**Hand-over after the visit to the university robotics group**

They want one common research base for their labs: a low, four-wheeled mobile robot platform that carries instruments indoors and is driven by their own Linux software or by gamepad. Expect 200 a year. It is a mid-priced product, so cost matters, but not above all else.

What they need:

- Payload 25 kg, in the middle of the top or shared along both its sides. Users must be able to fix things with M5 hardware anywhere along at least 350 mm of each side.
- At most 700 mm long, 750 mm wide and 420 mm high with sensors, and 45 kg, for two people to lift.
- Turns on the spot within a 1.3 m circle.
- At least 1.3 m/s. Loaded, it climbs a 1:12 ramp and stays there with the power off.
- Crosses ramped cable covers: one wheel may stand 40 mm above the other three, and all four must still bear. 70 mm clear underneath.
- 24 V supply, four hours of stop-and-go lab work per charge. The battery must be exchangeable without opening the electronics.
- An emergency stop within reach from behind, which takes a 100 N blow, works without software and halts the loaded robot on the level within 0.5 m.
- Dry indoor floors. Students will run it into furniture.

Their sensors are fixed, both on USB. The laser scanner is 78 mm across and 39 mm high, with three M4 threads on a 69 mm circle; it must see all round when the top is empty. The depth camera is 165 x 40 x 30 mm, with one M6 thread, and looks forward. The gamepad has a 2.4 GHz USB receiver.

The maker is a sheet-metal and machining shop. There is no money for press tools or large moulds, and its tumbling drum takes only small pieces.

## Design

## What 65 kg asks of the wheels

I count 40 kg for the robot and 25 kg for the payload: 638 N. A 1:12 ramp takes 53 N and rolling, at 3%, another 19 N. On 125 mm wheels that is 72 x 0.125 = 9 N m, or 4.5 N m each for two driven wheels. Parked on the ramp, each must hold 3.3 N m.

## Turning without scrubbing

Four driven tyres are the obvious layout. On a 358 mm wheelbase, though, turning on the spot drags all four sideways: 0.7 x 638 N x 0.179 m = 80 N m. Across a 600 mm track that asks 16.6 N m a side, so even four motors would need 8.3 N m each, more than the ramp does.

Two driven wheels and two castors avoid this. But a 250 mm castor with 50 mm of trail sweeps a 350 mm circle, and two of them fill 700 of the 750 mm width. A 100 mm castor fits, but at a 10 mm lip it needs a push of 0.75 of its load, against 0.43 for a 250 mm wheel.

So the front tyres drive and the rear wheels are 250 mm omni wheels, whose rollers let the tail swing. The robot turns about the middle of its front axle, within a radius of 575 mm.

## Keeping all four wheels down

With a rigid frame, a cable cover under one wheel lifts another, perhaps a driven one. Four sprung arms would cure that, but the deck and scanner would then lean with the load. I put the rear wheels on one beam that rocks about a central pin. A 40 mm cover asks asin(40/600) = 3.8 degrees; rubber stops allow 5.

The beam is 30 mm square 6061. With 165 N at each wheel, 300 mm out, the section at the 22 mm pivot bore sees 18 MPa. A fore-and-aft knock is worse: 640 N at one wheel is 192 N m, or 4.9 kN on pivot walls whose centres are 39 mm apart. Acetal forks on the side walls therefore guide the beam's ends, with 0.3 mm of play a side.

## Two motors in one line

Each front wheel has a 24 V, 100 W planetary gearmotor, 27:1, rated 7 N m at 111 rpm and 15 N m at peak. Each is 197 mm long with brake and encoder. Tail to tail they leave 6 mm in the middle and put the tyres' outer faces 680 mm apart. Motors set side by side would narrow the robot but need belts or gears, for width that the brief doesn't ask back.

The wheel doesn't sit on the gearbox shaft, where every knock would go into the gears. One turned aluminium block holds two 6202 bearings and centres the gearbox, and a jaw coupling passes only torque. If one front wheel takes the whole 640 N, the outer bearing sees 640 x 46.5/22 = 1.35 kN and the 15 mm shaft 47 MPa. Two spacers ground to length together keep the clamping force off the balls.

The block's flange and a 4 mm steel bracket grip the side wall between them. The bracket runs forward to M8 bolts in the nose. A folded saddle with rubber pads carries the motors' cans.

## A single-row omni wheel

Two rows of rollers would shift the contact from side to side. I use one row of eight groups, alternately 68 and 45 mm across, so that the small ones reach into the cupped ends of the large. The gap between groups is 3.8 degrees, and the hub drops only 0.07 mm over it.

Each group has three rollers on a 12 mm shaft, in plain bushes in a folded steel bracket. That makes 48 rollers a robot and 9,600 a year, enough for small rubber moulds. The ABS wheel covers are the only other mouldings of our own.

## A steel tub under an aluminium deck

The lower box carries everything: a 2 mm steel tub with the nose welded on. Lid, rear panel and upper cover are 2 mm 5052, to save mass. All are cut by laser and all but the lid are folded, which needs no tools of their own. The large sheets don't fit the drum, so their edges are broken by 0.3 mm on the mill or router.

Taken as a plain strip, a bare deck between posts 410 mm apart would sag about 17 mm under 245 N. Four folded channels are glued beneath it and stand on eight posts. If one channel carried everything, it would sag 0.7 mm at 54 MPa. Its posts stand on the lid, 16 mm inside the tub's lips: 123 N x 16 mm over a strip about 45 mm wide is 66 MPa there. Behind the last channel the rails' ends would hang free by 85 mm, so each rear corner has a post of its own, under a glued 2 mm plate. 10 kg at the rail's end, 22 mm outside the post, puts 98 x 432/410 = 103 N on it, and 55 MPa on the lid.

Two 400 mm slotted rails take M5 nuts. The scanner stands on 30 mm posts, above the rails. The camera stands in a window in the cover's front. A 22 mm acetal bumper, routed from plate, meets the furniture.

## Stopping without software

The stop button stands in a notch at the deck's rear, 11 mm below the deck. It drops the motor relay and clears a hardware latch, so the bridges open and the spring-applied brakes bite. A blown main or converter fuse does the same. Each brake gives 0.4 x 27 = 10.8 N m at its wheel, together 173 N: 65 kg stops from 1.45 m/s in 0.40 m, plus the brakes' delay.

## Battery and wiring

A 24 V, 20 Ah pack lies behind the motors, on a tray that closes a hatch in the floor. Motors at 12 A each, 0.6 A for the brakes and under 2 A for the 12 V converter stay within 27 A, behind a 30 A fuse. All fuses are changed from outside, on the rear panel. Leads run round the battery and pass the lid in two grommets; none crosses a moving joint. The gamepad receiver sits on an extension lead in the deck's notch, clear of most of the metal.

## Bench first, box second

Block, shaft, coupling and gearmotor are joined on the bench, and the unit slides in through a 63 mm hole in the side wall. It comes out the same way once the wheel is off and its leads are unplugged. Then follow the rocker, rear panel, power parts, omni wheels, lid and cover, and last the battery from below.

## Against the brief

- **Size:** met. 633 x 680 x 376 mm; 682 mm wide with the rocker on its stop.
- **Mass:** to be weighed; 38 kg is estimated, and I count on 40 kg. Where two people take hold is still to be set.
- **Turning circle:** met, 1.15 m.
- **Speed:** met, 1.45 m/s at rated speed.
- **Ramp:** met. 4.5 of 7 N m to climb, 3.3 of 10.8 N m to hold. The 72 N asks a grip of 0.23 from the 308 N on the front tyres, a little more as the slope shifts load back; rubber gives about 0.7.
- **Uneven floor:** met, 52 mm between the rear wheels at full rock.
- **Clearance:** met, 78 mm under the battery straps' screws, less the tyres' squash: 8 mm is free for it, with 16 kg on a tyre made for 100 kg.
- **Payload:** met in the middle and shared along both rails: 54 MPa in a channel and 66 MPa in the lid, where 5052-H32 yields at about 160 MPa. The frame stands on a triangle of two front wheels and a pivot, so heavy loads must stay off the rear corners. Students will bolt them there all the same, and 25 kg at one rail's rear end takes 245 x 0.40 = 98 N off the opposite front wheel, about all that the empty robot puts on it. A label on each rear corner therefore allows 10 kg, which takes 39 N off. A test on the ramp must show that both front wheels stay down with that, for only they have brakes.
- **M5 fixing:** met, 400 mm a side.
- **24 V, four hours:** the voltage is met, the time is to be tested. 480 Wh allows a mean of 120 W; both motors at their rated 5.5 A would empty it in 1.8 hours.
- **Battery exchange:** missed. Six screws free the tray and four the straps on it, with the electronics shut, but the robot must be raised. It needs a stand that carries the tub on both sides of the hatch and has a shelf that lowers the tray and leaves its six screws free, so that neither robot nor battery can drop on hands. Still to be worked out are pads that miss the nuts under the floor, a hold against sliding off, and the shelf's travel: the straps clear the floor only after 88 mm. The model below doesn't have this stand, and can't be released without it.
- **Emergency stop:** met for reach and for working without software. At 100 N its bracket sees 110 MPa; the lid beneath is to be tested, and so is the 0.5 m. From 1.45 m/s it leaves the brakes 0.07 s to bite. Lightly loaded motors run faster, so the controller board must cap the speed, and lower in reverse, where braking unloads the braked tyres; neither cap is in the model yet.
- **Scanner:** met with an empty deck; a payload hides part of the rear.
- **Camera:** met; its lenses stand ahead of the window's edges and look over the nose.
- **Linux software:** the computer runs Linux and reaches the controller board by USB; the interface for the labs' own programs has yet to be written and tried.
- **Gamepad reception:** to be tested, since metal still shades about half of all directions. Without a signal, 65 kg would drive on with its stop button out of reach. So the computer halts the motors when the gamepad has been silent for 0.2 s while it drives the robot, and the controller board clears the latch, as the stop button does, when the computer has. At full speed the robot rolls 0.29 m in that time, before it brakes. Tests must show that both halts come, and that a stick held still doesn't cause one.
- **Furniture:** to be tested; full speed brings 68 J. Behind, the main switch's knob stands 32 mm out of the panel and needs a guard, still to be drawn.
- **Cost:** not costed. The omni wheels, with 48 rollers, are the likely burden.

design.py (build123d, millimetres) builds the pieces and their assembly, and ends with product, the parts list, where each made piece names the folder of its shop programs. Its other words: bodies: what moves as one, the first standing still; joins: how the copies of a body hold; joints: a tree, each at 0 in the pose drawn; flexible: thin and springy; stops: copies that meet at the end of a range; rolls: how it runs on the floor; cables: drawn only; order: each copy with the way it comes from, and how far; show: about six seconds of the product at work; along: threaded on before the wire is fixed; carries: the load of its use; yearly: how many are made in a year; spec: the ratings, loads, sizes and flows of such a product; drives: what moves each axis; tools: tool points with their payload; tolerances: datums, sizes and fits that matter, by piece. Part 1 of 3:

FILE: design.py
"""Mobile robot platform: two driven tyres in front, two omni wheels on a rocker behind.

x is the robot's left, y its rear, z up; the origin is on the floor under the front axle.
"""
import math
from collections import defaultdict

from build123d import *


# ---- Axes
WHEEL_R = 125
HALF_TRACK = 300
WHEELBASE = 358
ROCKER_SWING = 5  # degrees each way
SIDES = (1, -1)  # left, right

# ---- Threads and fits
PITCH = {3: 0.5, 4: 0.7, 5: 0.8, 6: 1, 8: 1.25}
TAP_DRILL = {3: 2.5, 4: 3.3, 5: 4.2, 6: 5}
CLEAR = {3: 3.4, 4: 4.5, 5: 5.5, 6: 6.6, 8: 9}
SINK = {4: 8.96, 5: 11.2}  # head of an ISO 10642 screw
CLINCH = {3: (4.2, 6.3, 1.5), 4: (5.4, 7.9, 2), 5: (6.4, 8.7, 2)}  # hole, body and height of a self-clinching nut
STANDOFF_D = {3: 4.2, 4: 7.1}  # hole of a self-clinching standoff
DRILL_POINT = 140
LEAD = 0.5  # lead-in chamfer
SLIP = 0.02  # off a shaft that slides into a reamed hole
TIGHT = 0.01  # on a journal that a bearing is pressed on to; twice that off a seat
LID_GROMMET, DECK_GROMMET = (40, 32, 47), (35, 28, 41)  # hole, bore and outside

# ---- Lower box
SHEET = 2
EDGE_BREAK = 0.3  # on both faces of the box's and the cover's sheets, along their outlines, vents and ports: milled, but left out of the solids
WIDE_BEND = 5  # inside radius in 3 mm aluminium; the other folds have one thickness
HALF_W = 245
FLOOR_Z, TOP_Z = 84, 221
INSIDE_Z, LIP_Z = FLOOR_Z + SHEET, TOP_Z - SHEET
LIP_W = 24
NOSE_Y, REAR_Y = -128, 424
CREASE_Z, BROW_Y = 190, -107  # foot and top of the nose's chamfer
LID_Y = -50  # where the nose's top strip meets the lid
NOSE_BOLT_Z, BRACKET_BOLT_X, SADDLE_BOLT_X = 167, (172, 205), (50, 82)
BOX_VENT = (33, 7, 110)  # length, width, slant
BOX_VENTS = [(119 + 24 * k, 161) for k in range(6)]
AXLE_SLOT = (68, 25)  # the rear axles swing in it
LID_SCREWS = [(s * 231, y) for s in SIDES for y in (-25, 190, 390)]
LID_GROMMETS = [(140, 290), (-160, 180)]
PANEL_FLANGE, PANEL_PLAY = 20, 0.5  # rear panel
PANEL_SCREWS = [(s * x, REAR_Y - 13) for s in SIDES for x in (70, 190)]  # through the floor and through the lid
PANEL_Z = 182  # height of the controls on the rear panel
SWITCH_X, SOCKET_X = -85, -190
FUSE_X = {"Main fuse": 40, "Converter fuse": 80, "Charge fuse": -150}  # changed from outside
SWITCH_D, SOCKET_D, FUSE_D = 12, 23.7, 14
SOCKET_SCREWS = [(s * 9.5, -s * 12) for s in SIDES]  # XLR socket with a D-size flange
SWITCH_SCREWS = [(i * 24, j * 24) for i in SIDES for j in SIDES]  # rotary cam switch with a 64 mm plate

# ---- Stop button: it stands upright in the deck's rear notch
STOP_Y, STOP_Z, STOP_D = 392, TOP_Z + 32, 22
STOP_BRACKET = (64, 44, 20)  # width, length and foot
STOP_SCREWS = [(s * 44, STOP_Y) for s in SIDES]
STOP_WAY = (46, 24)  # in the lid, for the contact blocks

# ---- Gamepad receiver: it points to the rear in the deck's notch, clear of the metal, in a USB extension's socket
RECEIVER_X, RECEIVER_Y, RECEIVER_Z = -76, 378, TOP_Z + 45  # the mouth of the socket
RECEIVER_BRACKET = (42, 56, 25)  # width, height and foot
RECEIVER_SCREWS = [(RECEIVER_X + s * 13, RECEIVER_Y + 15) for s in SIDES]
USB_A, USB_WINDOW = (12, 4.5), (19, 10)  # shell of a USB A plug; room in the bracket for the receiver's case
USB_FLANGE, USB_BODY = (38, 13, 7), (20, 12, 34)  # width, height and length
USB_SCREWS = [(s * 14.5, 0) for s in SIDES]
USB_FACE = Plane((RECEIVER_X, RECEIVER_Y, RECEIVER_Z), (1, 0, 0), (0, 1, 0))

# ---- Bumper
BUMPER_T = 22
BUMPER_Z, WING_Z, CREST_Z = 88, 109, 133
CREST_X, CREST_FOOT_X = 119, 127
BUMPER_CORNER = 6  # the cutter's radius in the inside corners
BUMPER_SLOT_Z, BUMPER_SLOT_W, BUMPER_SLANT = 111, 6.5, 130
BUMPER_SLOTS = [(s * x, length) for s in SIDES for x, length in ((15, 20), (45, 20), (64, 10))]
BUMPER_SCREWS = [(s * 89, z) for s in SIDES for z in (103, 122)]
BUMPER_SINK = (9, 12)  # counterbore

# ---- Upper cover
DECK_Z, SKIRT_Z = 303, 223
DECK_FRONT, DECK_REAR = -44, 396
COVER_SLOPE = 20
COVER_CORNER = 1.5  # on the points of its outline
COVER_VENT = (27, 7, 68)
COVER_VENTS = [(121 + 25 * k, 267) for k in range(6)]
SKIRT_GAP = (60, 296, 238)  # from y, to y, up to z
SIDE_PORT = (257, 324, 282, 238)  # from y, to y, down to z, in to x
DECK_NOTCH = (184, 52)
DECK_SLOT, DECK_PORT = (120, 80, 16), (162, 36, 34)  # y, width, length
ARRAY_Y, ARRAY_CABLE, ARRAY_SLOT_X = 303, 16, 40  # holes for the optional microphone array
DECK_HOLES = [(0, 255), *((s * x, y) for s in SIDES for x, y in ((102, 120), (205, 39), (205, 156), (180, 173), (180, 345)))]
TAB_W, TAB_SPAN = 14, (8, 80)  # tabs behind the fascia
FASCIA_H = 84
WINDOW_W, WINDOW_TOP, WINDOW_R = 236, 23, 8
FASCIA_NOTCH = (24, 9)
FASCIA_SCREWS = [(s * 237, -down) for s in SIDES for down in (21, 50)]
FASCIA = Plane((0, DECK_FRONT, DECK_Z), (1, 0, 0), (0, -math.cos(math.radians(COVER_SLOPE)), math.sin(math.radians(COVER_SLOPE))))
BEARER_Y, BEARER_X, BEARER_W, BEARER_H = (-15, 90, 200, 275), 218, 30, 22  # channels under the deck, from post to post
POST_X, POST_D, POST_L, POST_THREAD = 205, 14, DECK_Z - 2 * SHEET - TOP_Z, 10
CORNER_Y, CORNER_PLATE = 375, (34, 30)  # the posts under the deck's rear corners, and the plates on them
POSTS = [(s * POST_X, y) for s in SIDES for y in (*BEARER_Y, CORNER_Y)]
LIMIT_LABEL, LIMIT_LABEL_AT = (50, 20, 0.3), (150, 372)  # on the deck's rear corners
LOAD_AT = (0, 190, DECK_Z)  # the middle of the deck, behind its port
RAIL_X, RAIL_Y, RAIL_L = 227, 175, 400
RAIL_W, RAIL_H = 20, 10
RAIL_SLOT = [(3.1, 10), (3.1, 8.2), (5.5, 8.2), (5.5, 5.9), (3, 3.9)]  # half of a slot 6 for M5 slot nuts
RAIL_CORE = (6.9, 3.2, 3)  # x, z and diameter of its two core holes
RAIL_SCREWS = (-175, -58, 58, 175)

# ---- Sensors
LIDAR_Y, LIDAR_D, LIDAR_H = 44, 78, 39
LIDAR_PLATE_D, LIDAR_PLATE_HOLE = 80, 43
LIDAR_POST_R, LIDAR_POST_L = 34.5, 30
LIDAR_PLUG = (-10, -4)
LIDAR_Z = DECK_Z + 2 * SHEET + LIDAR_POST_L
CAMERA_W, CAMERA_D, CAMERA_H = 165, 40, 30
CAMERA_Y, CAMERA_NECK = -77, 8
FOOT_W, FOOT_T, FOOT_Z = 76, 3, TOP_Z + 5
FOOT_SPAN = (-97, -4)
KNUCKLE_D, KNUCKLE_W = 7, 22
FOOT_SCREWS = [(s * 26, y) for s in SIDES for y in (-40, -12)]

# ---- Wheel bearings, the same at all four wheels: two 6202 and a DIN 472 circlip
JOURNAL, BEARING_D, BEARING_W = 15, 35, 11
SPACER_D, SHOULDER_BORE = 20, 30
STACK = 3 * BEARING_W  # bearing, spacers, bearing
CLIP_T, CLIP_GROOVE, CLIP_SLOT = 1.5, 37, 1.6
SHOULDER_T, MOUTH = 4, 5  # housing behind and in front of the stack
SEAT_END = SHOULDER_T + STACK + MOUTH
CLIP_SPAN = (SHOULDER_T + STACK, SHOULDER_T + STACK + CLIP_SLOT)
END_THREAD, END_GAP = 18, 0.4  # tapped depth in a shaft's end; how far the end stays behind its washer
WASHER_D, WASHER_T = 20, 1.5

# ---- Front drive, along the axle from the middle
MOTOR_X = 200  # gearbox face
MOTOR_D, GEARBOX_L, CAN_L, ENCODER_L = 60, 52, 108, 12
BRAKE_D, BRAKE_L = 46, 25
MOTOR_SOCKETS = {"brushes": 6, "brake": 18, "encoder": 31}  # behind the motor's can
MOTOR_BOSS, MOTOR_PCD, MOTOR_SHAFT, MOTOR_SHAFT_L = 40, 52, 14, 20  # the usual face of a 60 mm planetary gearbox
COUPLING_D, COUPLING_HUB, COUPLING_GAP, SPIDER_T = 30, 11, 13, 10  # jaw coupling, size 14
JAW_BORE, JAW_ANGLE, GRUB_Z = 17, 60, 5
SHAFT_X, COLLAR_T = MOTOR_X + MOTOR_SHAFT_L + COUPLING_GAP, 4
STACK_X = SHAFT_X + COUPLING_HUB + COLLAR_T
BLOCK_X = STACK_X + STACK + SHOULDER_T  # its outer end
BLOCK_BODY, BLOCK_FLANGE, BLOCK_D, BLOCK_WINDOW = 61, 8, 42, 12
FLANGE_D, FLANGE_PCD = 88, 78
BRACKET_T = 4
BRACKET_X = HALF_W - SHEET - BRACKET_T
BRACKET_BAND = (149, 185)  # the flange on the nose, from z to z
BRACKET_PLAY, WALL_PLAY = 0.4, 2  # the bracket locates the drive; the wall's holes take up the nose's weld and the bend
KEY_W, KEY_SEAT, KEY_WAY = 5, 3, 2.3  # DIN 6885: width, depth in the shaft, depth in the hub
HUB_KEY_L, HUB_KEY_X, COUPLING_KEY_L = 16, 294, 10
HUB_X, HUB_NOSE = STACK_X + STACK, (21, 24, 5)  # the nose clamps the inner rings: its face, diameter and length
HUB_D, HUB_PILOT = 60, 25
SADDLE_T, SADDLE_X, SADDLE_R = 3, 100, 32
PAD_T, PAD_R = 5, (29.5, 38)

# ---- Front wheel, from its middle plane
RIM_T, RIM_BEND, RIM_PCD = 4, 2.5, 47
RIM_BACK = [(HUB_PILOT / 2, 0), (47, 0), (52, 21), (63, 22), (64, 32), (70, 32)]  # the face toward the tyre
TYRE_CROWN = [(WHEEL_R, 0), (123.3, 13), (118, 25)]
TYRE_WALL = [(118, 25), (108, 35.5), (94, 40), (81, 38.5), (70.5, 35)]
BEAD_R, BEAD_SQUEEZE = 62.5, 1.5  # 3.00-5 tyre on a five-inch split rim
GROOVES, GROOVE_W, GROOVE_DEPTH, GROOVE_END = 30, 2.8, 2.5, 92
HOOK_L = 6
HUB_L = HALF_TRACK + RIM_T - HUB_X
SHAFT_L = HALF_TRACK + RIM_T - END_GAP - SHAFT_X

# ---- Rear rocker
BEAM, BEAM_X = 30, 239
PIN_D, PIN_SPIGOT = 16, 12
BUSH_D, BUSH_L, BUSH_FLANGE, BUSH_FLANGE_T = 22, 16, 28, 3
WALL_T, WALL_X, WALL_H, WALL_END_H, WALL_FOOT = 3, 225, 62, 28, 26
WALL_GAP = BEAM + 2 * BUSH_FLANGE_T + 0.4
WALL_SCREWS = [(s * x, 18) for s in SIDES for x in (60, 200)]
BUFFER_L = 40
BUFFER_REACH = (WHEEL_R - INSIDE_Z - PAD_T - BEAM / 2 / math.cos(math.radians(ROCKER_SWING))) / math.tan(math.radians(ROCKER_SWING))  # where the beam comes down on it
STUB_SHANK, STUB_SHANK_L, STUB_SCREW_X = 16, 44, 210
GUIDE_T, GUIDE_W, GUIDE_PLAY = 15, 82, 0.6  # forks on the side walls, which hold the beam's ends fore and aft
GUIDE_SPAN, GUIDE_SLOT = (-36, 50), 40  # from the axle's height
GUIDE_SCREWS = [(s * 28, z) for s in SIDES for z in (-22, 25)]

# ---- Omni wheel, from its middle plane, outward
SMALL_R, LARGE_R = 102.5, 91  # the rollers' axes from the wheel's
ROLLER_END, MIDDLE_END = 44, 8.5  # along a roller group from its middle
RIB_GROOVES, RIB_GROOVE_W, RIB_GROOVE_DEPTH = (24.5, 34.5), 2, 1.5
LARGE_CORE_D, SMALL_CORE_D, SMALL_TIP_D = 47, 33, 21
AXLE_D, AXLE_END, AXLE_THREAD = 12, 26, 14
CORE_FLOOR, CORE_SINK = 30, 12.5  # the end screws' heads lie flush in it
ROLLER_CUP = [(18, CORE_FLOOR), (38, 37), (44.6, ROLLER_END)]  # room for the small rollers' tips
ROLLER_BUSH = (14, 5, 20, 1)  # outside, length, flange, its thickness
ROLLER_PLAY = 0.3  # beside each bush: it takes up the width of the folded U
FORK_T, FORK_X, FORK_R, FORK_TOP = 3, 12.8, 12, 7
FORK_WEB, FORK_SCREWS = (-55, -33), (-49.5, -38.5)  # from the roller's axis
END_START = FORK_X + ROLLER_BUSH[3] + ROLLER_PLAY
PLATE_Z, PLATE_T, PLATE_CORNER = -18, 4, (70, 13)
OMNI_STACK_Z = -2 * BEARING_W
OMNI_HUB_D, OMNI_FLANGE_D, OMNI_FLANGE_T, OMNI_PCD = 44, 66, 8, 55
CAP_CORNER, CAP_WAIST, CAP_SKIRT_Z, CAP_WALL = (73, 16), 58, 15, 2.5
CAP_CROWN = [(0, 32), (25, 30.5), (52.5, 25.7), (54, 23.7), (76, 20.5)]  # dome, its step and the rim
CAP_RIBS, CAP_DRAFT = 10, 2
CAP_POST_R, CAP_BOSS_D, CAP_SPACER_L = 49, 7, 30
STUB_L = HALF_TRACK + OMNI_STACK_Z + STACK - END_GAP - BEAM_X + STUB_SHANK_L

# ---- Electrics
BATTERY, BATTERY_Y = (260, 160, 80), 155
STRAP_X, STRAP_W, STRAP_FOOT, STRAP_SCREW_Y = 70, 30, 104, 94
FOAM_T, FOAM_SQUEEZE, FOAM_L = 4, 1.2, 150
BATTERY_PLAY = 1.5  # on each side
BATTERY_Z = FLOOR_Z + FOAM_T - FOAM_SQUEEZE
STRAP_H = BATTERY[2] + 2 * (FOAM_T - FOAM_SQUEEZE) + SHEET
TRAY_LIP, TRAY_X, TRAY_Y = 22, BATTERY[0] / 2 + BATTERY_PLAY + SHEET, 126
HATCH = (2 * (TRAY_X + 1), 2 * (STRAP_FOOT + 1.5))  # in the floor: the tray shuts it, and comes out downward with the battery
HATCH_SCREWS = [(x, s * 116) for s in SIDES for x in (-115, 0, 115)]
BOARD_T, BOARD_EDGE, BOARD_RISE = 1.6, 5, 8
DRIVER, DRIVER_AT = (84, 130), (178, 165)
DRIVER_PLUGS = {"supply": (0, 54), "left motor": (-33, -24), "right motor": (-33, 24), "control": (35, -28), "right brake": (2, -57), "left brake": (14, -57)}
DRIVER_SIGNALS = ["GND", "LEFT_PWM_A", "LEFT_PWM_B", "LEFT_AMPS", "ENABLE", "RIGHT_PWM_A", "RIGHT_PWM_B", "RIGHT_AMPS", "VOLTS", "GND"]
CONTROLLER, CONTROLLER_AT = (80, 100), (140, 195)
CONTROLLER_PLUGS = {"supply": (-24, 43), "left encoder": (-6, 42), "right encoder": (10, 42), "stop": (24, 42), "relay": (31, 29), "can": (33, 9), "driver": (33, -20), "usb": (0, -46.4), "inhibit": (-33, -28)}
COMPUTER, COMPUTER_AT = (103, 90), (-95, 90)
EAR_T = 3
FLOOR_UNITS = {"Distribution block": (50, 296, 0, 92), "Relay": (185, 288, 0, 44), "Precharge resistor": (185, 252, 0, 44),
               "Converter": (-178, 110, -90, 90)}  # x, y, turn, span of its two screws
FRONT_LANE, REAR_LANE, WALL_LANE, WALL_LANE_Z = 52, 290, 231, 130  # the cables run round the battery, so that it comes out

UP = (Align.CENTER, Align.CENTER, Align.MIN)
DOWN = (Align.CENTER, Align.CENTER, Align.MAX)


# ======== Sections and patterns

def polar(radius, count, start=0):
    return [(radius * math.cos(a), radius * math.sin(a)) for a in (math.radians(start + 360 * k / count) for k in range(count))]


def corners(size, at=(0, 0)):
    """The four mounting holes of a board."""
    return [(at[0] + i * (size[0] / 2 - BOARD_EDGE), at[1] + j * (size[1] / 2 - BOARD_EDGE)) for i in SIDES for j in SIDES]


def beside(path, by):
    """The path that runs so far to the left of this one."""
    points = [Vector(p) for p in path]
    lefts = [Vector(0, 0, 1).cross(b - a).normalized() for a, b in zip(points, points[1:])]
    return [p + (m + n) * (by / (1 + m.dot(n))) for p, m, n in zip(points, lefts[:1] + lefts, lefts + lefts[-1:])]


def bent(path, t, r=None):
    """Section of bent sheet, t thick to the left of the path, with inside radius r."""
    r, one, other = r or t, [Vector(p) for p in path], beside(path, t)
    lefts = [(b - a).cross(c - b).Z > 0 for a, b, c in zip(one, one[1:], one[2:])]
    with BuildSketch() as section:
        Polygon(*reversed(other), *one, align=None)
        for left, a, b in zip(lefts, one[1:], other[1:]):
            fillet(section.vertices().sort_by_distance(a)[0], r + t * left)
            fillet(section.vertices().sort_by_distance(b)[0], r + t * (not left))
    return section.sketch


def turned(outside, inside=None):
    """Half section of a turned piece, from lists of (diameter, z) that both rise in z."""
    inside = inside or [(0, outside[0][1]), (0, outside[-1][1])]
    with BuildSketch(Plane.XZ) as section:
        Polygon(*[(d / 2, z) for d, z in outside + inside[::-1]], align=None)
    return section.sketch


def rod(d, z0, z1, start=LEAD, end=LEAD):
    """A length of one outside diameter, with its chamfers."""
    return [(d - 2 * start, z0)] * bool(start) + [(d, z0 + start), (d, z1 - end)] + [(d - 2 * end, z1)] * bool(end)


def bore(d, z0, z1, start=LEAD, end=LEAD):
    """A length of one inside diameter, with its chamfers."""
    return [(d + 2 * start, z0)] * bool(start) + [(d, z0 + start), (d, z1 - end)] + [(d + 2 * end, z1)] * bool(end)


def drilled_depth(thread, depth):
    """How far the tap drill's point goes for a thread of that depth."""
    return depth + 3 * PITCH[thread] + TAP_DRILL[thread] / 2 / math.tan(math.radians(DRILL_POINT / 2))


def tapped(thread, depth):
    """Half section of a blind tapped hole, from z = 0 down."""
    core = TAP_DRILL[thread]
    return turned([(0, -drilled_depth(thread, depth)), (core, -depth - 3 * PITCH[thread]), (core, -depth), (thread, -depth), (thread, 0)], [(0, 0)])


def blind_hole(thread, depth):
    with BuildPart() as hole:
        revolve(tapped(thread, depth))
    return hole.part


def facing(point, way):
    """A place whose z axis points that way."""
    return Plane(point, z_dir=way).location


LIDAR_POSTS = polar(LIDAR_POST_R, 3, -90)
FLANGE_SCREWS = polar(FLANGE_PCD / 2, 4, 45)
MOTOR_SCREWS = polar(MOTOR_PCD / 2, 4, 45)
RIM_SCREWS = polar(RIM_PCD / 2, 6)
OMNI_SCREWS = polar(OMNI_PCD / 2, 4)
CAP_POSTS = polar(CAP_POST_R, 4, 22.5)
GROUP_RADII = [SMALL_R, LARGE_R] * 4  # one group every 45 degrees
PLATE_THREADS = [polar(radius + x, 8)[k] for k, radius in enumerate(GROUP_RADII) for x in FORK_SCREWS]
STRAP_SCREWS = [(i * STRAP_X, j * STRAP_SCREW_Y) for i in SIDES for j in SIDES]
FLOOR_NUTS_M5 = [(x, WHEELBASE + s * (WALL_GAP / 2 + y)) for s in SIDES for x, y in WALL_SCREWS]
HATCH_NUTS = [(x, BATTERY_Y + y) for x, y in HATCH_SCREWS]
UNIT_SCREWS = [(x + i, y + j) for x, y, turn, span in FLOOR_UNITS.values() for i, j in polar(span / 2, 2, turn)]
DRIVER_HOLES = corners(DRIVER) + [(s * (DRIVER[0] / 2 - BOARD_EDGE), 0) for s in SIDES]
FLOOR_STANDOFFS = [(DRIVER_AT[0] + x, DRIVER_AT[1] + y) for x, y in DRIVER_HOLES]
LID_STANDOFFS = corners(CONTROLLER, CONTROLLER_AT) + corners(COMPUTER, COMPUTER_AT)


# ======== Lower box

def make_tub():
    lip, bend_z = HALF_W - LIP_W, LIP_Z - 2 * SHEET
    _, crease, brow = beside([(NOSE_Y, FLOOR_Z), (NOSE_Y, CREASE_Z), (BROW_Y, TOP_Z)], -SHEET - 0.1)
    slant_y = crease.X + (brow.X - crease.X) * (bend_z - crease.Y) / (brow.Y - crease.Y)
    with BuildPart() as tub:
        section = bent([(-lip, LIP_Z), (-HALF_W, LIP_Z), (-HALF_W, FLOOR_Z), (HALF_W, FLOOR_Z), (HALF_W, LIP_Z), (lip, LIP_Z)], SHEET)
        extrude(Plane.XZ.offset(-REAR_Y) * section, REAR_Y - NOSE_Y - SHEET, dir=(0, -1, 0))
        with BuildSketch(Plane.YZ):
            Polygon((NOSE_Y + SHEET, crease.Y - 0.5), (slant_y, bend_z - 1), (BROW_Y + 3, bend_z - 1), (BROW_Y + 3, TOP_Z), (NOSE_Y, TOP_Z), align=None)  # under the nose's chamfer
            with Locations(*BOX_VENTS):
                SlotOverall(*BOX_VENT)
            with Locations((WHEELBASE, WHEEL_R)):
                SlotOverall(*AXLE_SLOT, 90)
                with Locations(*GUIDE_SCREWS):
                    Circle(CLEAR[6] / 2)
            with Locations((0, WHEEL_R)):
                Circle((BLOCK_BODY + WALL_PLAY) / 2)
                with Locations(*FLANGE_SCREWS):
                    Circle((5 + WALL_PLAY) / 2)
        extrude(amount=HALF_W, both=True, mode=Mode.SUBTRACT)
        with BuildSketch(Plane.XY.offset(FLOOR_Z)):
            with Locations((0, BATTERY_Y)):
                RectangleRounded(*HATCH, 2)
            for spots, d in ((FLOOR_NUTS_M5 + HATCH_NUTS, CLINCH[5][0]), (UNIT_SCREWS, CLINCH[4][0]), (FLOOR_STANDOFFS, STANDOFF_D[3]), (PANEL_SCREWS, CLEAR[4])):
                with Locations(*spots):
                    Circle(d / 2)
        extrude(amount=SHEET, mode=Mode.SUBTRACT)
        with BuildSketch(Plane.XY.offset(LIP_Z)):
            with Locations(*LID_SCREWS):
                Circle(CLINCH[4][0] / 2)
        extrude(amount=-SHEET, mode=Mode.SUBTRACT)
    return tub.part


def make_nose():
    with BuildPart() as nose:
        extrude(Plane.YZ * bent([(LID_Y - 0.3, TOP_Z), (BROW_Y, TOP_Z), (NOSE_Y, CREASE_Z), (NOSE_Y, FLOOR_Z)], SHEET), HALF_W, both=True)
        with BuildSketch(Plane.XZ.offset(-NOSE_Y)):
            with Locations(*[(s * x, NOSE_BOLT_Z) for s in SIDES for x in BRACKET_BOLT_X + SADDLE_BOLT_X]):
                Circle(CLEAR[8] / 2)
            with Locations(*BUMPER_SCREWS):
                Circle(CLINCH[5][0] / 2)
        extrude(amount=-SHEET, mode=Mode.SUBTRACT)
    return nose.part


def make_rear_panel():
    front, between_lips = REAR_Y - PANEL_FLANGE, 2 * (HALF_W - LIP_W)
    with BuildPart() as panel:
        extrude(Plane.YZ * bent([(front, INSIDE_Z), (REAR_Y, INSIDE_Z), (REAR_Y, LIP_Z), (front, LIP_Z)], SHEET), between_lips / 2 - SHEET, both=True)
        with BuildSketch(Plane.XZ.offset(-REAR_Y)):
            with Locations((0, (FLOOR_Z + LIP_Z) / 2)):
                RectangleRounded(2 * (HALF_W - SHEET - PANEL_PLAY), LIP_Z - FLOOR_Z - 2 * (SHEET + PANEL_PLAY), SHEET)
            with Locations((0, INSIDE_Z), (0, LIP_Z)):
                Rectangle(between_lips, 6 * SHEET, mode=Mode.SUBTRACT)  # reliefs beside the folds
        extrude(amount=SHEET)
        with BuildSketch(Plane.XZ.offset(-REAR_Y)):
            for x, d in ((SWITCH_X, SWITCH_D), (SOCKET_X, SOCKET_D), *((x, FUSE_D) for x in FUSE_X.values())):
                with Locations((x, PANEL_Z)):
                    Circle(d / 2 + 0.15)
            with Locations(*[(SOCKET_X - x, PANEL_Z + z) for x, z in SOCKET_SCREWS]):
                Circle(3.2 / 2)
            with Locations(*[(SWITCH_X + x, PANEL_Z + z) for x, z in SWITCH_SCREWS]):
                Circle(CLEAR[4] / 2)
        extrude(amount=SHEET, mode=Mode.SUBTRACT)
        with Locations(*PANEL_SCREWS):
            Cylinder(CLINCH[4][0] / 2, LIP_Z, align=UP, mode=Mode.SUBTRACT)
    return panel.part


def make_lid():
    with BuildPart() as lid:
        with BuildSketch(Plane.XY.offset(LIP_Z)):
            with Locations((0, (LID_Y + REAR_Y) / 2)):
                RectangleRounded(2 * HALF_W, REAR_Y - LID_Y, 2)
            for spots, d in ((LID_SCREWS + PANEL_SCREWS + POSTS, CLEAR[4]), (LID_GROMMETS, LID_GROMMET[0]), (STOP_SCREWS + RECEIVER_SCREWS, CLINCH[4][0]), (LID_STANDOFFS, STANDOFF_D[3]), (FOOT_SCREWS, STANDOFF_D[4])):
                with Locations(*spots):
                    Circle(d / 2, mode=Mode.SUBTRACT)
            with Locations((0, STOP_Y)):
                RectangleRounded(*STOP_WAY, 2, mode=Mode.SUBTRACT)
        extrude(amount=SHEET)
    return lid.part


def make_stop_bracket():
    width, length, foot = STOP_BRACKET
    half, top = width / 2, STOP_Z - SHEET
    with BuildPart() as bracket:
        section = bent([(-half - foot, TOP_Z), (-half, TOP_Z), (-half, top), (half, top), (half, TOP_Z), (half + foot, TOP_Z)], SHEET)
        extrude(Plane.XZ.offset(-STOP_Y) * section, length / 2, both=True)
        with Locations((0, STOP_Y, STOP_Z)):
            Hole(STOP_D / 2 + 0.15)
        with Locations(*[(x, y, TOP_Z) for x, y in STOP_SCREWS]):
            Hole(CLEAR[4] / 2)
    return bracket.part


def make_receiver_bracket():
    width, height, foot = RECEIVER_BRACKET
    with BuildPart() as bracket:
        section = bent([(RECEIVER_Y, TOP_Z + height), (RECEIVER_Y, TOP_Z), (RECEIVER_Y + foot, TOP_Z)], SHEET)
        extrude(Plane.YZ.offset(RECEIVER_X) * section, width / 2, both=True)
        fillet(bracket.edges().filter_by(Axis.Y).group_by(Axis.Z)[-1] + bracket.edges().filter_by(Axis.Z).group_by(Axis.Y)[-1], 3)
        with BuildSketch(USB_FACE):
            RectangleRounded(*USB_WINDOW, 1)
            with Locations(*USB_SCREWS):
                Circle(CLEAR[3] / 2)
        extrude(amount=SHEET, mode=Mode.SUBTRACT)
        with Locations(*[(x, y, TOP_Z) for x, y in RECEIVER_SCREWS]):
            Hole(CLEAR[4] / 2)
    return bracket.part


def make_bumper():
    """Its back lies on z = 0; y is the height above the floor."""
    half = [(HALF_W, BUMPER_Z), (HALF_W, WING_Z), (CREST_FOOT_X, WING_Z), (CREST_X, CREST_Z)]
    with BuildPart() as bumper:
        with BuildSketch() as outline:
            Polygon(*half, *[(-x, y) for x, y in reversed(half)], align=None)
            fillet(outline.vertices().filter_by(lambda v: abs(abs(v.X) - CREST_FOOT_X) < 0.1), BUMPER_CORNER)
            for x, length in BUMPER_SLOTS:
                with Locations((x, BUMPER_SLOT_Z)):
                    SlotOverall(length, BUMPER_SLOT_W, BUMPER_SLANT, mode=Mode.SUBTRACT)
        extrude(amount=BUMPER_T)
        with Locations(*[(x, y, BUMPER_T) for x, y in BUMPER_SCREWS]):
            CounterBoreHole(CLEAR[5] / 2, BUMPER_SINK[0] / 2, BUMPER_SINK[1])
    return bumper.part


# ======== Upper cover

def make_cover():
    slope, bend_z = math.tan(math.radians(COVER_SLOPE)), DECK_Z - 2 * SHEET
    front = DECK_FRONT + 3 * SHEET / math.cos(math.radians(COVER_SLOPE)) - 2 * SHEET * slope  # where the side's flat begins
    run = (bend_z - SKIRT_Z) * slope
    with BuildPart() as cover:
        extrude(Plane.XZ * bent([(HALF_W, SKIRT_Z), (HALF_W, DECK_Z), (-HALF_W, DECK_Z), (-HALF_W, SKIRT_Z)], SHEET), 2 * DECK_REAR, both=True)
        with BuildSketch(Plane.YZ) as side:
            Polygon((front - run, SKIRT_Z), (DECK_REAR + run, SKIRT_Z), (DECK_REAR, bend_z), (DECK_REAR, DECK_Z), (front, DECK_Z), (front, bend_z), align=None)
            with Locations(((SKIRT_GAP[0] + SKIRT_GAP[1]) / 2, SKIRT_Z)):
                RectangleRounded(SKIRT_GAP[1] - SKIRT_GAP[0], 2 * (SKIRT_GAP[2] - SKIRT_Z), 2, mode=Mode.SUBTRACT)
            fillet(side.vertices().group_by(Axis.Y)[0], COVER_CORNER)
            with Locations(*COVER_VENTS):
                SlotOverall(*COVER_VENT, mode=Mode.SUBTRACT)
        extrude(amount=HALF_W, both=True, mode=Mode.INTERSECT)
        with BuildSketch(Plane.YZ.offset(SIDE_PORT[3]), Plane.YZ.offset(-HALF_W)):
            with Locations(((SIDE_PORT[0] + SIDE_PORT[1]) / 2, DECK_Z)):
                RectangleRounded(SIDE_PORT[1] - SIDE_PORT[0], 2 * (DECK_Z - SIDE_PORT[2]), 2)
        extrude(amount=HALF_W - SIDE_PORT[3], mode=Mode.SUBTRACT)
        with Locations((0, front, DECK_Z)):  # the deck reaches on to the fascia
            Box(2 * (HALF_W - 3 * SHEET), 2 * (front - DECK_FRONT - SHEET - 0.3), SHEET, align=DOWN)
        tab = bent([(HALF_W, -5 * SHEET), (HALF_W, -SHEET), (HALF_W - TAB_W, -SHEET)], SHEET)
        left = extrude(FASCIA.location * (Plane.XZ.offset(TAB_SPAN[0]) * tab), TAB_SPAN[1] - TAB_SPAN[0], dir=-FASCIA.y_dir)
        mirror(left, Plane.YZ)
        with BuildSketch(FASCIA):
            with Locations(*FASCIA_SCREWS):
                Circle(CLINCH[3][0] / 2)
        extrude(amount=-2 * SHEET, mode=Mode.SUBTRACT)
        with BuildSketch(Plane.XY.offset(DECK_Z)):
            with Locations((0, DECK_REAR)):
                RectangleRounded(DECK_NOTCH[0], 2 * DECK_NOTCH[1], 5)
            for y, width, length in (DECK_SLOT, DECK_PORT):
                with Locations((0, y)):
                    RectangleRounded(width, length, 4)
            with Locations((0, ARRAY_Y)):
                Circle(ARRAY_CABLE / 2)
                with GridLocations(2 * ARRAY_SLOT_X, 0, 2, 1):
                    SlotOverall(30, CLEAR[4], 90)
            with Locations((0, LIDAR_Y)):
                Circle(DECK_GROMMET[0] / 2)
                with Locations(*LIDAR_POSTS):
                    Circle(CLEAR[4] / 2)
            with Locations(*POSTS, *DECK_HOLES):
                Circle(CLEAR[4] / 2)
            with Locations(*[(s * RAIL_X, RAIL_Y + y) for s in SIDES for y in RAIL_SCREWS]):
                Circle(CLEAR[3] / 2)
        extrude(amount=-SHEET, mode=Mode.SUBTRACT)
        upright = cover.edges().filter_by(Axis.Z).filter_by_position(Axis.Z, DECK_Z - SHEET, DECK_Z).filter_by_position(Axis.X, 2.5 * SHEET - HALF_W, HALF_W - 2.5 * SHEET).group_by(Axis.Y)
        tab_ends = cover.edges().filter_by(Axis(FASCIA.origin, FASCIA.z_dir)).filter_by(lambda e: abs(abs(e.center().X) - HALF_W + TAB_W) < 0.1)
        fillet(upright[0] + upright[-1] + tab_ends, COVER_CORNER)
    return cover.part


def make_fascia():
    """Its outer face lies on z = 0, its top edge on y = 0."""
    with BuildPart() as fascia:
        with BuildSketch() as outline:
            Rectangle(2 * HALF_W, FASCIA_H, align=(Align.CENTER, Align.MAX))
            with Locations((0, -WINDOW_TOP)):
                Rectangle(WINDOW_W, FASCIA_H, align=(Align.CENTER, Align.MAX), mode=Mode.SUBTRACT)
            fillet(outline.vertices().filter_by(lambda v: abs(v.X) < HALF_W - 1), WINDOW_R)
            RectangleRounded(FASCIA_NOTCH[0], 2 * FASCIA_NOTCH[1], 3, mode=Mode.SUBTRACT)
            with Locations(*FASCIA_SCREWS):
                Circle(CLEAR[3] / 2, mode=Mode.SUBTRACT)
        extrude(amount=-SHEET)
    return fascia.part


def make_deck_bearer():
    """Its back lies on z = 0, under the deck."""
    half = BEARER_W / 2
    with BuildPart() as bearer:
        extrude(Plane.YZ * bent([(half, -BEARER_H), (half, 0), (-half, 0), (-half, -BEARER_H)], SHEET), BEARER_X, both=True)
        with GridLocations(2 * POST_X, 0, 2, 1):
            Hole(CLEAR[4] / 2)
    return bearer.part


def make_corner_plate():
    """Its back lies on z = 0, under the deck; it is as thick as a bearer, so that all posts are alike."""
    with BuildPart() as plate:
        with BuildSketch():
            RectangleRounded(*CORNER_PLATE, 3)
            Circle(CLEAR[4] / 2, mode=Mode.SUBTRACT)
        extrude(amount=-SHEET)
    return plate.part


POST_OUT = rod(POST_D, 0, POST_L)


def make_post():
    with BuildPart() as post:
        revolve(turned(POST_OUT))
        with Locations(Pos(0, 0, POST_L), Rot(180, 0, 0)):
            add(blind_hole(4, POST_THREAD), mode=Mode.SUBTRACT)
    return post.part


def make_rail():
    """It runs along z; y is up."""
    with BuildPart() as rail:
        with BuildSketch():
            RectangleRounded(RAIL_W, RAIL_H, 1, align=(Align.CENTER, Align.MIN))
            Polygon(*reversed(RAIL_SLOT), *[(-x, y) for x, y in RAIL_SLOT], align=None, mode=Mode.SUBTRACT)
            with Locations(*[(s * RAIL_CORE[0], RAIL_CORE[1]) for s in SIDES]):
                Circle(RAIL_CORE[2] / 2, mode=Mode.SUBTRACT)
        extrude(amount=RAIL_L / 2, both=True)
        with BuildSketch(Plane.XZ):
            with Locations(*[(0, z) for z in RAIL_SCREWS]):
                Circle(3 / 2)
        extrude(amount=-RAIL_H / 2, mode=Mode.SUBTRACT)
    return rail.part


def make_lidar_plate():
    with BuildPart() as plate:
        with BuildSketch():
            Circle(LIDAR_PLATE_D / 2)
            Circle(LIDAR_PLATE_HOLE / 2, mode=Mode.SUBTRACT)
            with Locations(*LIDAR_POSTS):
                Circle(CLEAR[4] / 2, mode=Mode.SUBTRACT)
        extrude(amount=SHEET)
    return plate.part


def make_camera_foot():
    with BuildPart() as foot:
        with BuildSketch():
            with Locations((0, sum(FOOT_SPAN) / 2)):
                RectangleRounded(FOOT_W, FOOT_SPAN[1] - FOOT_SPAN[0], 3)
            with Locations((0, FOOT_SPAN[0])):
                RectangleRounded(KNUCKLE_W + 2, 2 * KNUCKLE_D + 2, 1.5, mode=Mode.SUBTRACT)
            with Locations((0, CAMERA_Y)):
                Circle(CLEAR[6] / 2, mode=Mode.SUBTRACT)
            with Locations(*FOOT_SCREWS):
                Circle(CLEAR[4] / 2, mode=Mode.SUBTRACT)
        extrude(amount=FOOT_T)
    return foot.part


# ======== Front drive

def make_left_drive_bracket():
    wall, front, (low, high) = HALF_W - SHEET, NOSE_Y + SHEET, BRACKET_BAND
    reach, bottom = FLANGE_D / 2 + 6, INSIDE_Z + 3
    with BuildPart() as bracket:
        extrude(Plane.XY.offset(bottom) * bent([(BRACKET_BOLT_X[0] - 16, front), (wall, front), (wall, reach)], BRACKET_T), high - bottom, dir=(0, 0, 1))
        with BuildSketch(Plane.YZ):
            Polygon((front, low), (front + 26, low), (-reach, bottom), (reach, bottom), (reach, 2 * WHEEL_R - bottom), (front + 26, high), (front, high), align=None)
            with Locations((0, WHEEL_R)):
                Circle((BLOCK_BODY + BRACKET_PLAY) / 2, mode=Mode.SUBTRACT)
                with Locations(*FLANGE_SCREWS):
                    Circle(CLINCH[5][0] / 2, mode=Mode.SUBTRACT)
        extrude(amount=HALF_W, mode=Mode.INTERSECT)
        with BuildSketch(Plane.XZ.offset(-front)):
            with Locations(*[(x, NOSE_BOLT_Z) for x in BRACKET_BOLT_X]):
                Circle(CLEAR[8] / 2)
        extrude(amount=-BRACKET_T, mode=Mode.SUBTRACT)
    return bracket.part


def make_right_drive_bracket():
    with BuildPart() as bracket:
        mirror(make_left_drive_bracket(), Plane.YZ)
    return bracket.part


def make_motor_saddle():
    front, (low, high), reach = NOSE_Y + SHEET, BRACKET_BAND, SADDLE_R + 12
    with BuildPart() as saddle:
        extrude(Plane.XY.offset(INSIDE_Z) * bent([(-SADDLE_X, reach), (-SADDLE_X, front), (SADDLE_X, front), (SADDLE_X, reach)], SADDLE_T, WIDE_BEND), high - INSIDE_Z, dir=(0, 0, 1))
        with BuildSketch(Plane.YZ):
            Polygon((front, low), (front + 22, low), (-reach - 12, INSIDE_Z), (reach, INSIDE_Z), (reach, WHEEL_R), (-SADDLE_R, WHEEL_R), (-SADDLE_R, low), (front + 22, high), (front, high), align=None)
            with Locations((0, WHEEL_R)):
                Circle(SADDLE_R, mode=Mode.SUBTRACT)
        extrude(amount=SADDLE_X, both=True, mode=Mode.INTERSECT)
        with BuildSketch(Plane.XZ.offset(-front)):
            with Locations(*[(s * x, NOSE_BOLT_Z) for s in SIDES for x in SADDLE_BOLT_X]):
                Circle(CLEAR[8] / 2)
        extrude(amount=-SADDLE_T, mode=Mode.SUBTRACT)
    return saddle.part


def make_saddle_pad():
    with BuildPart() as pad:
        with BuildSketch():
            Circle(PAD_R[1])
            Circle(PAD_R[0], mode=Mode.SUBTRACT)
            with Locations((0, -8)):
                Rectangle(2 * PAD_R[1], PAD_R[1], align=(Align.CENTER, Align.MAX), mode=Mode.INTERSECT)
        extrude(amount=PAD_T / 2, both=True)
    return pad.part


def bearing_bore(seat):
    """Shoulder and seat of a wheel bearing housing, from the shoulder's end."""
    return bore(SHOULDER_BORE, 0, SHOULDER_T, end=0) + bore(seat, SHOULDER_T, SEAT_END, start=0)


def clip_groove():
    return turned(rod(CLIP_GROOVE, *CLIP_SPAN, 0, 0))


BLOCK_L, BLOCK_SEAT = BLOCK_X - MOTOR_X, BLOCK_X - HALF_W
BLOCK_FACE = BLOCK_SEAT - BLOCK_FLANGE
BLOCK_OUT = rod(BLOCK_D, 0, BLOCK_FACE, end=0) + rod(FLANGE_D, BLOCK_FACE, BLOCK_SEAT) + rod(BLOCK_BODY, BLOCK_SEAT, BLOCK_L, start=0)
BLOCK_IN = bearing_bore(BEARING_D) + bore(MOTOR_BOSS, SEAT_END, BLOCK_L, start=0)
WINDOW_Z = BLOCK_X - SHAFT_X + COUPLING_GAP / 2


def make_bearing_block():
    """One housing for the wheel's bearings and the gearbox's boss; z runs inward from its outer end."""
    with BuildPart() as block:
        revolve(turned(BLOCK_OUT, BLOCK_IN))
        revolve(clip_groove(), mode=Mode.SUBTRACT)
        with Locations(*FLANGE_SCREWS, *MOTOR_SCREWS):
            Hole(CLEAR[5] / 2)
        with Locations(facing((0, 0, WINDOW_Z), (1, 0, 0))):  # to see the coupling's jaws mesh
            Cylinder(BLOCK_WINDOW / 2, BLOCK_BODY, align=UP, mode=Mode.SUBTRACT)
    return block.part


# The two spacers of a wheel are ground to length together, so that no clamping force goes through the balls
INNER_SPACER = rod(SPACER_D, 0, BEARING_W, 0.3, 0.3), bore(JOURNAL + 0.1, 0, BEARING_W, 0.3, 0.3)
OUTER_SPACER = rod(BEARING_D - 0.1, 0, BEARING_W, 0.3, 0.3), bore(SHOULDER_BORE, 0, BEARING_W, 0.3, 0.3)


def make_inner_spacer():
    with BuildPart() as spacer:
        revolve(turned(*INNER_SPACER))
    return spacer.part


def make_outer_spacer():
    with BuildPart() as spacer:
        revolve(turned(*OUTER_SPACER))
    return spacer.part


def key_seat(shaft, z, length, under=2 * TIGHT):
    """Outline of a shaft's P9 keyway, on its floor, toward +x."""
    with BuildSketch(Plane.YZ.offset(shaft / 2 - KEY_SEAT)) as seat:
        with Locations((0, z)):
            SlotOverall(length, KEY_W - under, 90)
    return seat.sketch


def keyway(shaft):
    """Section of a hub's keyway, toward +x."""
    with BuildSketch() as way:
        Rectangle(shaft / 2 + KEY_WAY, KEY_W, align=(Align.MIN, Align.CENTER))
    return way.sketch


OPEN_SEAT = 2 * (COUPLING_KEY_L + LEAD) + KEY_W  # about a shaft's end, out of which it runs
COLLAR_Z = STACK_X - SHAFT_X
SHAFT_JOURNAL = JOURNAL + TIGHT  # the inner rings turn under the load, and are tight
SHAFT_OUT = (rod(MOTOR_SHAFT - SLIP, 0, COLLAR_Z - COLLAR_T, end=0) + rod(SPACER_D, COLLAR_Z - COLLAR_T, COLLAR_Z, 0, 0)
             + rod(SHAFT_JOURNAL, COLLAR_Z, COLLAR_Z + STACK, 0, 0) + rod(JOURNAL - SLIP, COLLAR_Z + STACK + 2, SHAFT_L, start=0))
SHAFT_KEYS = [(MOTOR_SHAFT, 0, OPEN_SEAT), (JOURNAL, HUB_KEY_X - SHAFT_X, HUB_KEY_L)]


def make_drive_shaft():
    with BuildPart() as shaft:
        revolve(turned(SHAFT_OUT))
        for seat in SHAFT_KEYS:
            extrude(key_seat(*seat), SPACER_D / 2, mode=Mode.SUBTRACT)
        with Locations((0, 0, SHAFT_L)):
            add(blind_hole(6, END_THREAD), mode=Mode.SUBTRACT)
    return shaft.part


HUB_FACE = HUB_L - 2 * RIM_T
HUB = (rod(HUB_NOSE[1], 0, HUB_NOSE[2], (HUB_NOSE[1] - HUB_NOSE[0]) / 2, 0) + rod(HUB_D, HUB_NOSE[2], HUB_FACE) + rod(HUB_PILOT - 0.1, HUB_FACE, HUB_L, start=0),
       bore(JOURNAL, 0, HUB_L))


def make_wheel_hub():
    with BuildPart() as hub:
        revolve(turned(*HUB))
        extrude(keyway(JOURNAL), HUB_L, mode=Mode.SUBTRACT)
        with Locations(*RIM_SCREWS):
            Hole(5 / 2)
    return hub.part


def make_rim_half():
    with BuildPart() as rim:
        revolve(Plane.XZ * bent(RIM_BACK, RIM_T, RIM_BEND))
        with Locations(*[(x, y, RIM_T) for x, y in RIM_SCREWS]):
            CounterSinkHole(CLEAR[5] / 2, SINK[5] / 2, counter_sink_angle=90)
    return rim.part


def tread_groove():
    """One cross groove with the hook at its inner end: from the crown over the shoulder into the side wall."""
    floor = beside(TYRE_CROWN + TYRE_WALL[1:2], GROOVE_DEPTH)
    with BuildPart() as groove:
        with BuildSketch(Plane.XZ):
            Polygon((WHEEL_R - GROOVE_DEPTH, 1), *floor[1:], (GROOVE_END + 6, TYRE_WALL[2][1] - 1.5), (GROOVE_END, TYRE_WALL[2][1] + 0.5), (WHEEL_R + 5, 45), (WHEEL_R + 5, 1), align=None)
        extrude(amount=GROOVE_W / 2, both=True)
        with Locations((WHEEL_R - GROOVE_DEPTH, 0, 1)):
            Box(2 * GROOVE_DEPTH, HOOK_L, GROOVE_W, align=Align.MIN)
    return groove.part

def make_tyre():
    """A bought, foam-filled tyre; the rim's halves squeeze its beads."""
    bead, heel = RIM_BACK[-1][1] + BEAD_SQUEEZE, TYRE_WALL[-1]
    with BuildPart() as tyre:
        with BuildSketch(Plane.XZ):
            with BuildLine():
                ThreePointArc(*TYRE_CROWN)
                Spline(*TYRE_WALL)
                Polyline(heel, (heel[0], bead), (BEAD_R + 2.5, bead), (BEAD_R, bead - 2.5), (BEAD_R, 0))
                mirror(about=Plane.XZ)
            make_face()
            with Locations(*[(TYRE_CROWN[-1][0], s * TYRE_CROWN[-1][1]) for s in SIDES]):
                Circle(GROOVE_W / 2, mode=Mode.SUBTRACT)  # the grooves round the shoulders
        revolve()
        with Locations(*[Rot(0, 0, 360 / GROOVES * (k + flip / 2)) * Rot(180 * flip, 0, 0) for flip in (0, 1) for k in range(GROOVES)]):
            add(tread_groove(), mode=Mode.SUBTRACT)
    return tyre.part


# ======== Rear rocker

def make_cross_wall():
    """The face toward the beam lies on y = 0, the foot on z = 0."""
    with BuildPart() as wall:
        extrude(Plane.YZ * bent([(0, WALL_H), (0, 0), (WALL_FOOT, 0)], WALL_T, WIDE_BEND), WALL_X, both=True)
        with BuildSketch(Plane.XZ):
            Polygon((-WALL_X, 0), (WALL_X, 0), (WALL_X, WALL_END_H), (40, WALL_H), (-40, WALL_H), (-WALL_X, WALL_END_H), align=None)
            with Locations((0, WHEEL_R - INSIDE_Z)):
                Circle(PIN_SPIGOT / 2, mode=Mode.SUBTRACT)
        extrude(amount=-WALL_FOOT, mode=Mode.INTERSECT)
        with Locations(*WALL_SCREWS):
            Hole(CLEAR[5] / 2)
    return wall.part


PIN_END = WALL_GAP / 2 + WALL_T - END_GAP
PIN = rod(PIN_SPIGOT - SLIP, -PIN_END, -WALL_GAP / 2, end=0) + rod(PIN_D - 2 * SLIP, -WALL_GAP / 2, WALL_GAP / 2, 0.3, 0.3) + rod(PIN_SPIGOT - SLIP, WALL_GAP / 2, PIN_END, start=0)
PIN_THREAD = 16


def make_pivot_pin():
    with BuildPart() as pin:
        revolve(turned(PIN))
        with Locations(Pos(0, 0, PIN_END), Pos(0, 0, -PIN_END) * Rot(180, 0, 0)):
            add(blind_hole(6, PIN_THREAD), mode=Mode.SUBTRACT)
    return pin.part


def make_rocker_stop():
    with BuildPart() as stop:
        with BuildSketch():
            RectangleRounded(BUFFER_L, BEAM, 3)
        extrude(amount=PAD_T)
    return stop.part


def make_rocker_guide():
    """Its back lies on z = 0, against the side wall; y is up from the axle."""
    low, high = GUIDE_SPAN
    with BuildPart() as guide:
        with BuildSketch() as outline:
            with Locations((0, (low + high) / 2)):
                Rectangle(GUIDE_W, high - low)
            with Locations((0, GUIDE_SLOT)):
                Rectangle(BEAM + GUIDE_PLAY, high - low, align=(Align.CENTER, Align.MAX), mode=Mode.SUBTRACT)
            fillet(outline.vertices(), 4)
            with Locations(*GUIDE_SCREWS):
                Circle(6 / 2, mode=Mode.SUBTRACT)
        extrude(amount=GUIDE_T)
    return guide.part


STUB_BORE_L = STUB_SHANK_L + 3


def make_rocker_beam():
    with BuildPart() as beam:
        Box(2 * BEAM_X, BEAM, BEAM)
        with Locations(Rot(90, 0, 0)):
            Hole(BUSH_D / 2)
        with Locations(*[facing((s * BEAM_X, 0, 0), (s, 0, 0)) for s in SIDES]):
            CounterSinkHole(STUB_SHANK / 2, STUB_SHANK / 2 + LEAD, STUB_BORE_L, 90)
        with Locations(*[(s * STUB_SCREW_X, 0, 0) for s in SIDES]):
            Cylinder(CLEAR[6] / 2, BEAM, align=UP, mode=Mode.SUBTRACT)
    return beam.part


STUB_SEAT = STUB_SHANK_L + HALF_TRACK + OMNI_STACK_Z - BEAM_X
STUB_JOURNAL = JOURNAL - SLIP / 2  # the inner rings stand still, slide on and are clamped
STUB_OUT = rod(STUB_SHANK - SLIP, 0, STUB_SHANK_L, end=0) + rod(SPACER_D, STUB_SHANK_L, STUB_SEAT, 0, 0) + rod(STUB_JOURNAL, STUB_SEAT, STUB_L, start=0)
STUB_SCREW_Z = STUB_SCREW_X - BEAM_X + STUB_SHANK_L


def make_stub_axle():
    with BuildPart() as stub:
        revolve(turned(STUB_OUT))
        with Locations((0, 0, STUB_L)):
            add(blind_hole(6, END_THREAD), mode=Mode.SUBTRACT)
        with Locations(facing((0, 0, STUB_SCREW_Z), (0, 1, 0))):
            Hole(6 / 2)
    return stub.part


# ======== Omni wheel

OMNI_BORE = BEARING_D - 2 * TIGHT  # the outer rings turn under the load, and are tight
OMNI_HUB_Z = OMNI_STACK_Z - SHOULDER_T
OMNI_SEAT = PLATE_Z - OMNI_HUB_Z
OMNI_HUB_OUT = rod(OMNI_HUB_D, 0, OMNI_SEAT, end=0) + rod(OMNI_FLANGE_D, OMNI_SEAT, OMNI_SEAT + OMNI_FLANGE_T) + rod(OMNI_HUB_D, OMNI_SEAT + OMNI_FLANGE_T, SEAT_END, start=0)


def make_omni_hub():
    with BuildPart() as hub:
        revolve(turned(OMNI_HUB_OUT, bearing_bore(OMNI_BORE)))
        revolve(clip_groove(), mode=Mode.SUBTRACT)
        with Locations(*OMNI_SCREWS):
            Hole(5 / 2)
    return hub.part


def four_corners(reach, half):
    """The ends of four cut-off corners, in order round the wheel."""
    return [Vector(reach, s * half).rotate(Axis.Z, 90 * k) for k in range(4) for s in (-1, 1)]


def make_hub_plate():
    with BuildPart() as plate:
        with BuildSketch() as outline:
            Polygon(*four_corners(*PLATE_CORNER), align=None)
            fillet(outline.vertices(), 4)
            for spots, d in (([(0, 0)], OMNI_HUB_D + 0.2), (OMNI_SCREWS, CLEAR[5]), (PLATE_THREADS, 4), (CAP_POSTS, 4)):
                with Locations(*spots):
                    Circle(d / 2, mode=Mode.SUBTRACT)
        extrude(amount=PLATE_T)
    return plate.part


def make_roller_bracket():
    """The roller's axis is z; x points away from the wheel's axis, y along it."""
    with BuildPart() as bracket:
        section = bent([(FORK_TOP, FORK_X), (PLATE_Z, FORK_X), (PLATE_Z, -FORK_X), (FORK_TOP, -FORK_X)], FORK_T)
        extrude(Plane.YZ.offset(FORK_WEB[0]) * section, FORK_WEB[1] - FORK_WEB[0], dir=(1, 0, 0))
        with BuildSketch(Plane.XY.offset(FORK_X - FORK_T), Plane.XY.offset(-FORK_X)):
            Polygon((FORK_WEB[1], FORK_T - FORK_R), (-FORK_R, FORK_T - FORK_R), (0, -FORK_R), (0, FORK_R), (FORK_WEB[1] + 4, FORK_TOP), (FORK_WEB[1], FORK_TOP), align=None)
            Circle(FORK_R)
            Circle(ROLLER_BUSH[0] / 2, mode=Mode.SUBTRACT)
        extrude(amount=FORK_T)
        with Locations(*[facing((x, PLATE_Z + FORK_T, 0), (0, 1, 0)) for x in FORK_SCREWS]):
            CounterSinkHole(CLEAR[4] / 2, SINK[4] / 2, counter_sink_angle=90)  # the cones locate it
    return bracket.part


AXLE_OUT = rod(AXLE_D - SLIP, -AXLE_END, AXLE_END)


def make_roller_shaft():
    with BuildPart() as shaft:
        revolve(turned(AXLE_OUT))
        with Locations(Pos(0, 0, AXLE_END), Pos(0, 0, -AXLE_END) * Rot(180, 0, 0)):
            add(blind_hole(5, AXLE_THREAD), mode=Mode.SUBTRACT)
    return shaft.part


def middle_core(d):
    return rod(d, -MIDDLE_END, MIDDLE_END, 0, 0), bore(AXLE_D, -MIDDLE_END, MIDDLE_END)


CORE_BORE = bore(AXLE_D, END_START, AXLE_END, end=0)


def end_core(d, tip, hollow):
    """The floor of its bore seats on the shaft's end, and a countersunk screw clamps it there."""
    cone = [(CLEAR[5], CORE_FLOOR - (SINK[5] - CLEAR[5]) / 2), (SINK[5], CORE_FLOOR)]
    return [(d, END_START), (tip, ROLLER_END)], CORE_BORE + [(CLEAR[5], AXLE_END)] + cone + hollow


LARGE_MIDDLE, SMALL_MIDDLE = middle_core(LARGE_CORE_D), middle_core(SMALL_CORE_D)
LARGE_END = end_core(LARGE_CORE_D, LARGE_CORE_D, ROLLER_CUP)
SMALL_END = end_core(SMALL_CORE_D, SMALL_TIP_D, bore(CORE_SINK, CORE_FLOOR, ROLLER_END, 0, 0))


def core(profiles):
    with BuildPart() as piece:
        revolve(turned(*profiles))
    return piece.part


def tread(axis_r, profiles, grooves=()):
    """Rubber on the core's outer face; its outline is the wheel's circle."""
    (d0, z0), (d1, z1) = profiles[0]
    radius = lambda z: math.sqrt(WHEEL_R ** 2 - z * z) - axis_r
    with BuildPart() as rubber:
        with BuildSketch(Plane.XZ):
            with BuildLine():
                ThreePointArc(*[(radius(z), z) for z in (z0, (z0 + z1) / 2, z1)])
                Polyline((radius(z1), z1), (d1 / 2, z1), (d0 / 2, z0), (radius(z0), z0))
            make_face()
            for z in grooves:
                with Locations((radius(z), z)):
                    Rectangle(2 * RIB_GROOVE_DEPTH, RIB_GROOVE_W, mode=Mode.SUBTRACT)
        revolve()
    return rubber.part


def make_large_middle_core():
    return core(LARGE_MIDDLE)


def make_small_middle_core():
    return core(SMALL_MIDDLE)


def make_large_end_core():
    return core(LARGE_END)


def make_small_end_core():
    return core(SMALL_END)


def make_large_middle_tread():
    return tread(LARGE_R, LARGE_MIDDLE)


def make_small_middle_tread():
    return tread(SMALL_R, SMALL_MIDDLE)


def make_large_end_tread():
    return tread(LARGE_R, LARGE_END, RIB_GROOVES)


def make_small_end_tread():
    return tread(SMALL_R, SMALL_END, RIB_GROOVES)


def cap_body(inset):
    """The omni cover as a solid, or the room under it."""
    ends, crown = four_corners(CAP_CORNER[0] - inset, CAP_CORNER[1] - inset / 2), [(r - 0.4 * inset * (r > 0), z - inset) for r, z in CAP_CROWN]
    with BuildPart() as body:
        with BuildSketch(Plane.XZ):
            with BuildLine():
                TangentArc(crown[0], crown[2], tangent=(1, 0))
                Polyline(*crown[2:], (crown[-1][0], CAP_SKIRT_Z), (0, CAP_SKIRT_Z), crown[0])
            make_face()
        revolve()
        with BuildSketch(Plane.XY.offset(CAP_SKIRT_Z)):
            with BuildLine():
                for k, waist in enumerate(polar(CAP_WAIST - inset, 4, 45)):
                    Line(ends[2 * k], ends[2 * k + 1])
                    ThreePointArc(ends[2 * k + 1], waist, ends[(2 * k + 2) % 8])
            make_face()
        extrude(amount=CAP_CROWN[0][1] + 1 - CAP_SKIRT_Z, taper=CAP_DRAFT, mode=Mode.INTERSECT)
        skirt = [face for face in body.faces() if 0 < face.normal_at().Z < 0.1]
        fillet([edge for face in skirt for edge in face.edges() if edge.bounding_box().min.Z > CAP_SKIRT_Z + 1], 2 - 0.4 * inset)
    return body.part


def make_omni_cover():
    top, boss = CAP_CROWN[0][1], CAP_CROWN[2][1] - 0.5 - PLATE_Z - CAP_SPACER_L
    with BuildPart() as cover:
        add(cap_body(0))
        with BuildSketch(*[Plane.XZ.rotated((0, 0, 360 / CAP_RIBS * k)) for k in range(CAP_RIBS)]):
            Polygon((7, top - 1), (46, CAP_CROWN[2][1] - 0.5), (46, CAP_CROWN[2][1] + 2), (25, CAP_CROWN[1][1] + 1), (7, top + 0.7), align=None)
        extrude(amount=0.8, both=True)
        add(cap_body(CAP_WALL), mode=Mode.SUBTRACT)
        with Locations(*[(x, y, PLATE_Z + CAP_SPACER_L) for x, y in CAP_POSTS]):
            Cone(CAP_BOSS_D / 2 - 0.25, CAP_BOSS_D / 2, boss, align=UP)
            Cone(2.9 / 2, 2.6 / 2, boss - 1.2, align=UP, mode=Mode.SUBTRACT)  # pilot for a 3.5 thread-forming screw
    return cover.part


# ======== Battery bay and boards

def make_battery_tray():
    """Its upper face lies on z = 0: the ends bear under the floor, the lips stand in the hatch."""
    lip_y = STRAP_FOOT - 4
    with BuildPart() as tray:
        extrude(Plane.XZ * bent([(-TRAY_X, TRAY_LIP), (-TRAY_X, -SHEET), (TRAY_X, -SHEET), (TRAY_X, TRAY_LIP)], SHEET), lip_y, both=True)
        with BuildSketch():
            RectangleRounded(2 * (TRAY_X - 3 * SHEET), 2 * TRAY_Y, 5)
        extrude(amount=-SHEET)
        with Locations(*STRAP_SCREWS):
            Hole(CLINCH[5][0] / 2)
        with Locations(*HATCH_SCREWS):
            Hole(CLEAR[5] / 2)
    return tray.part
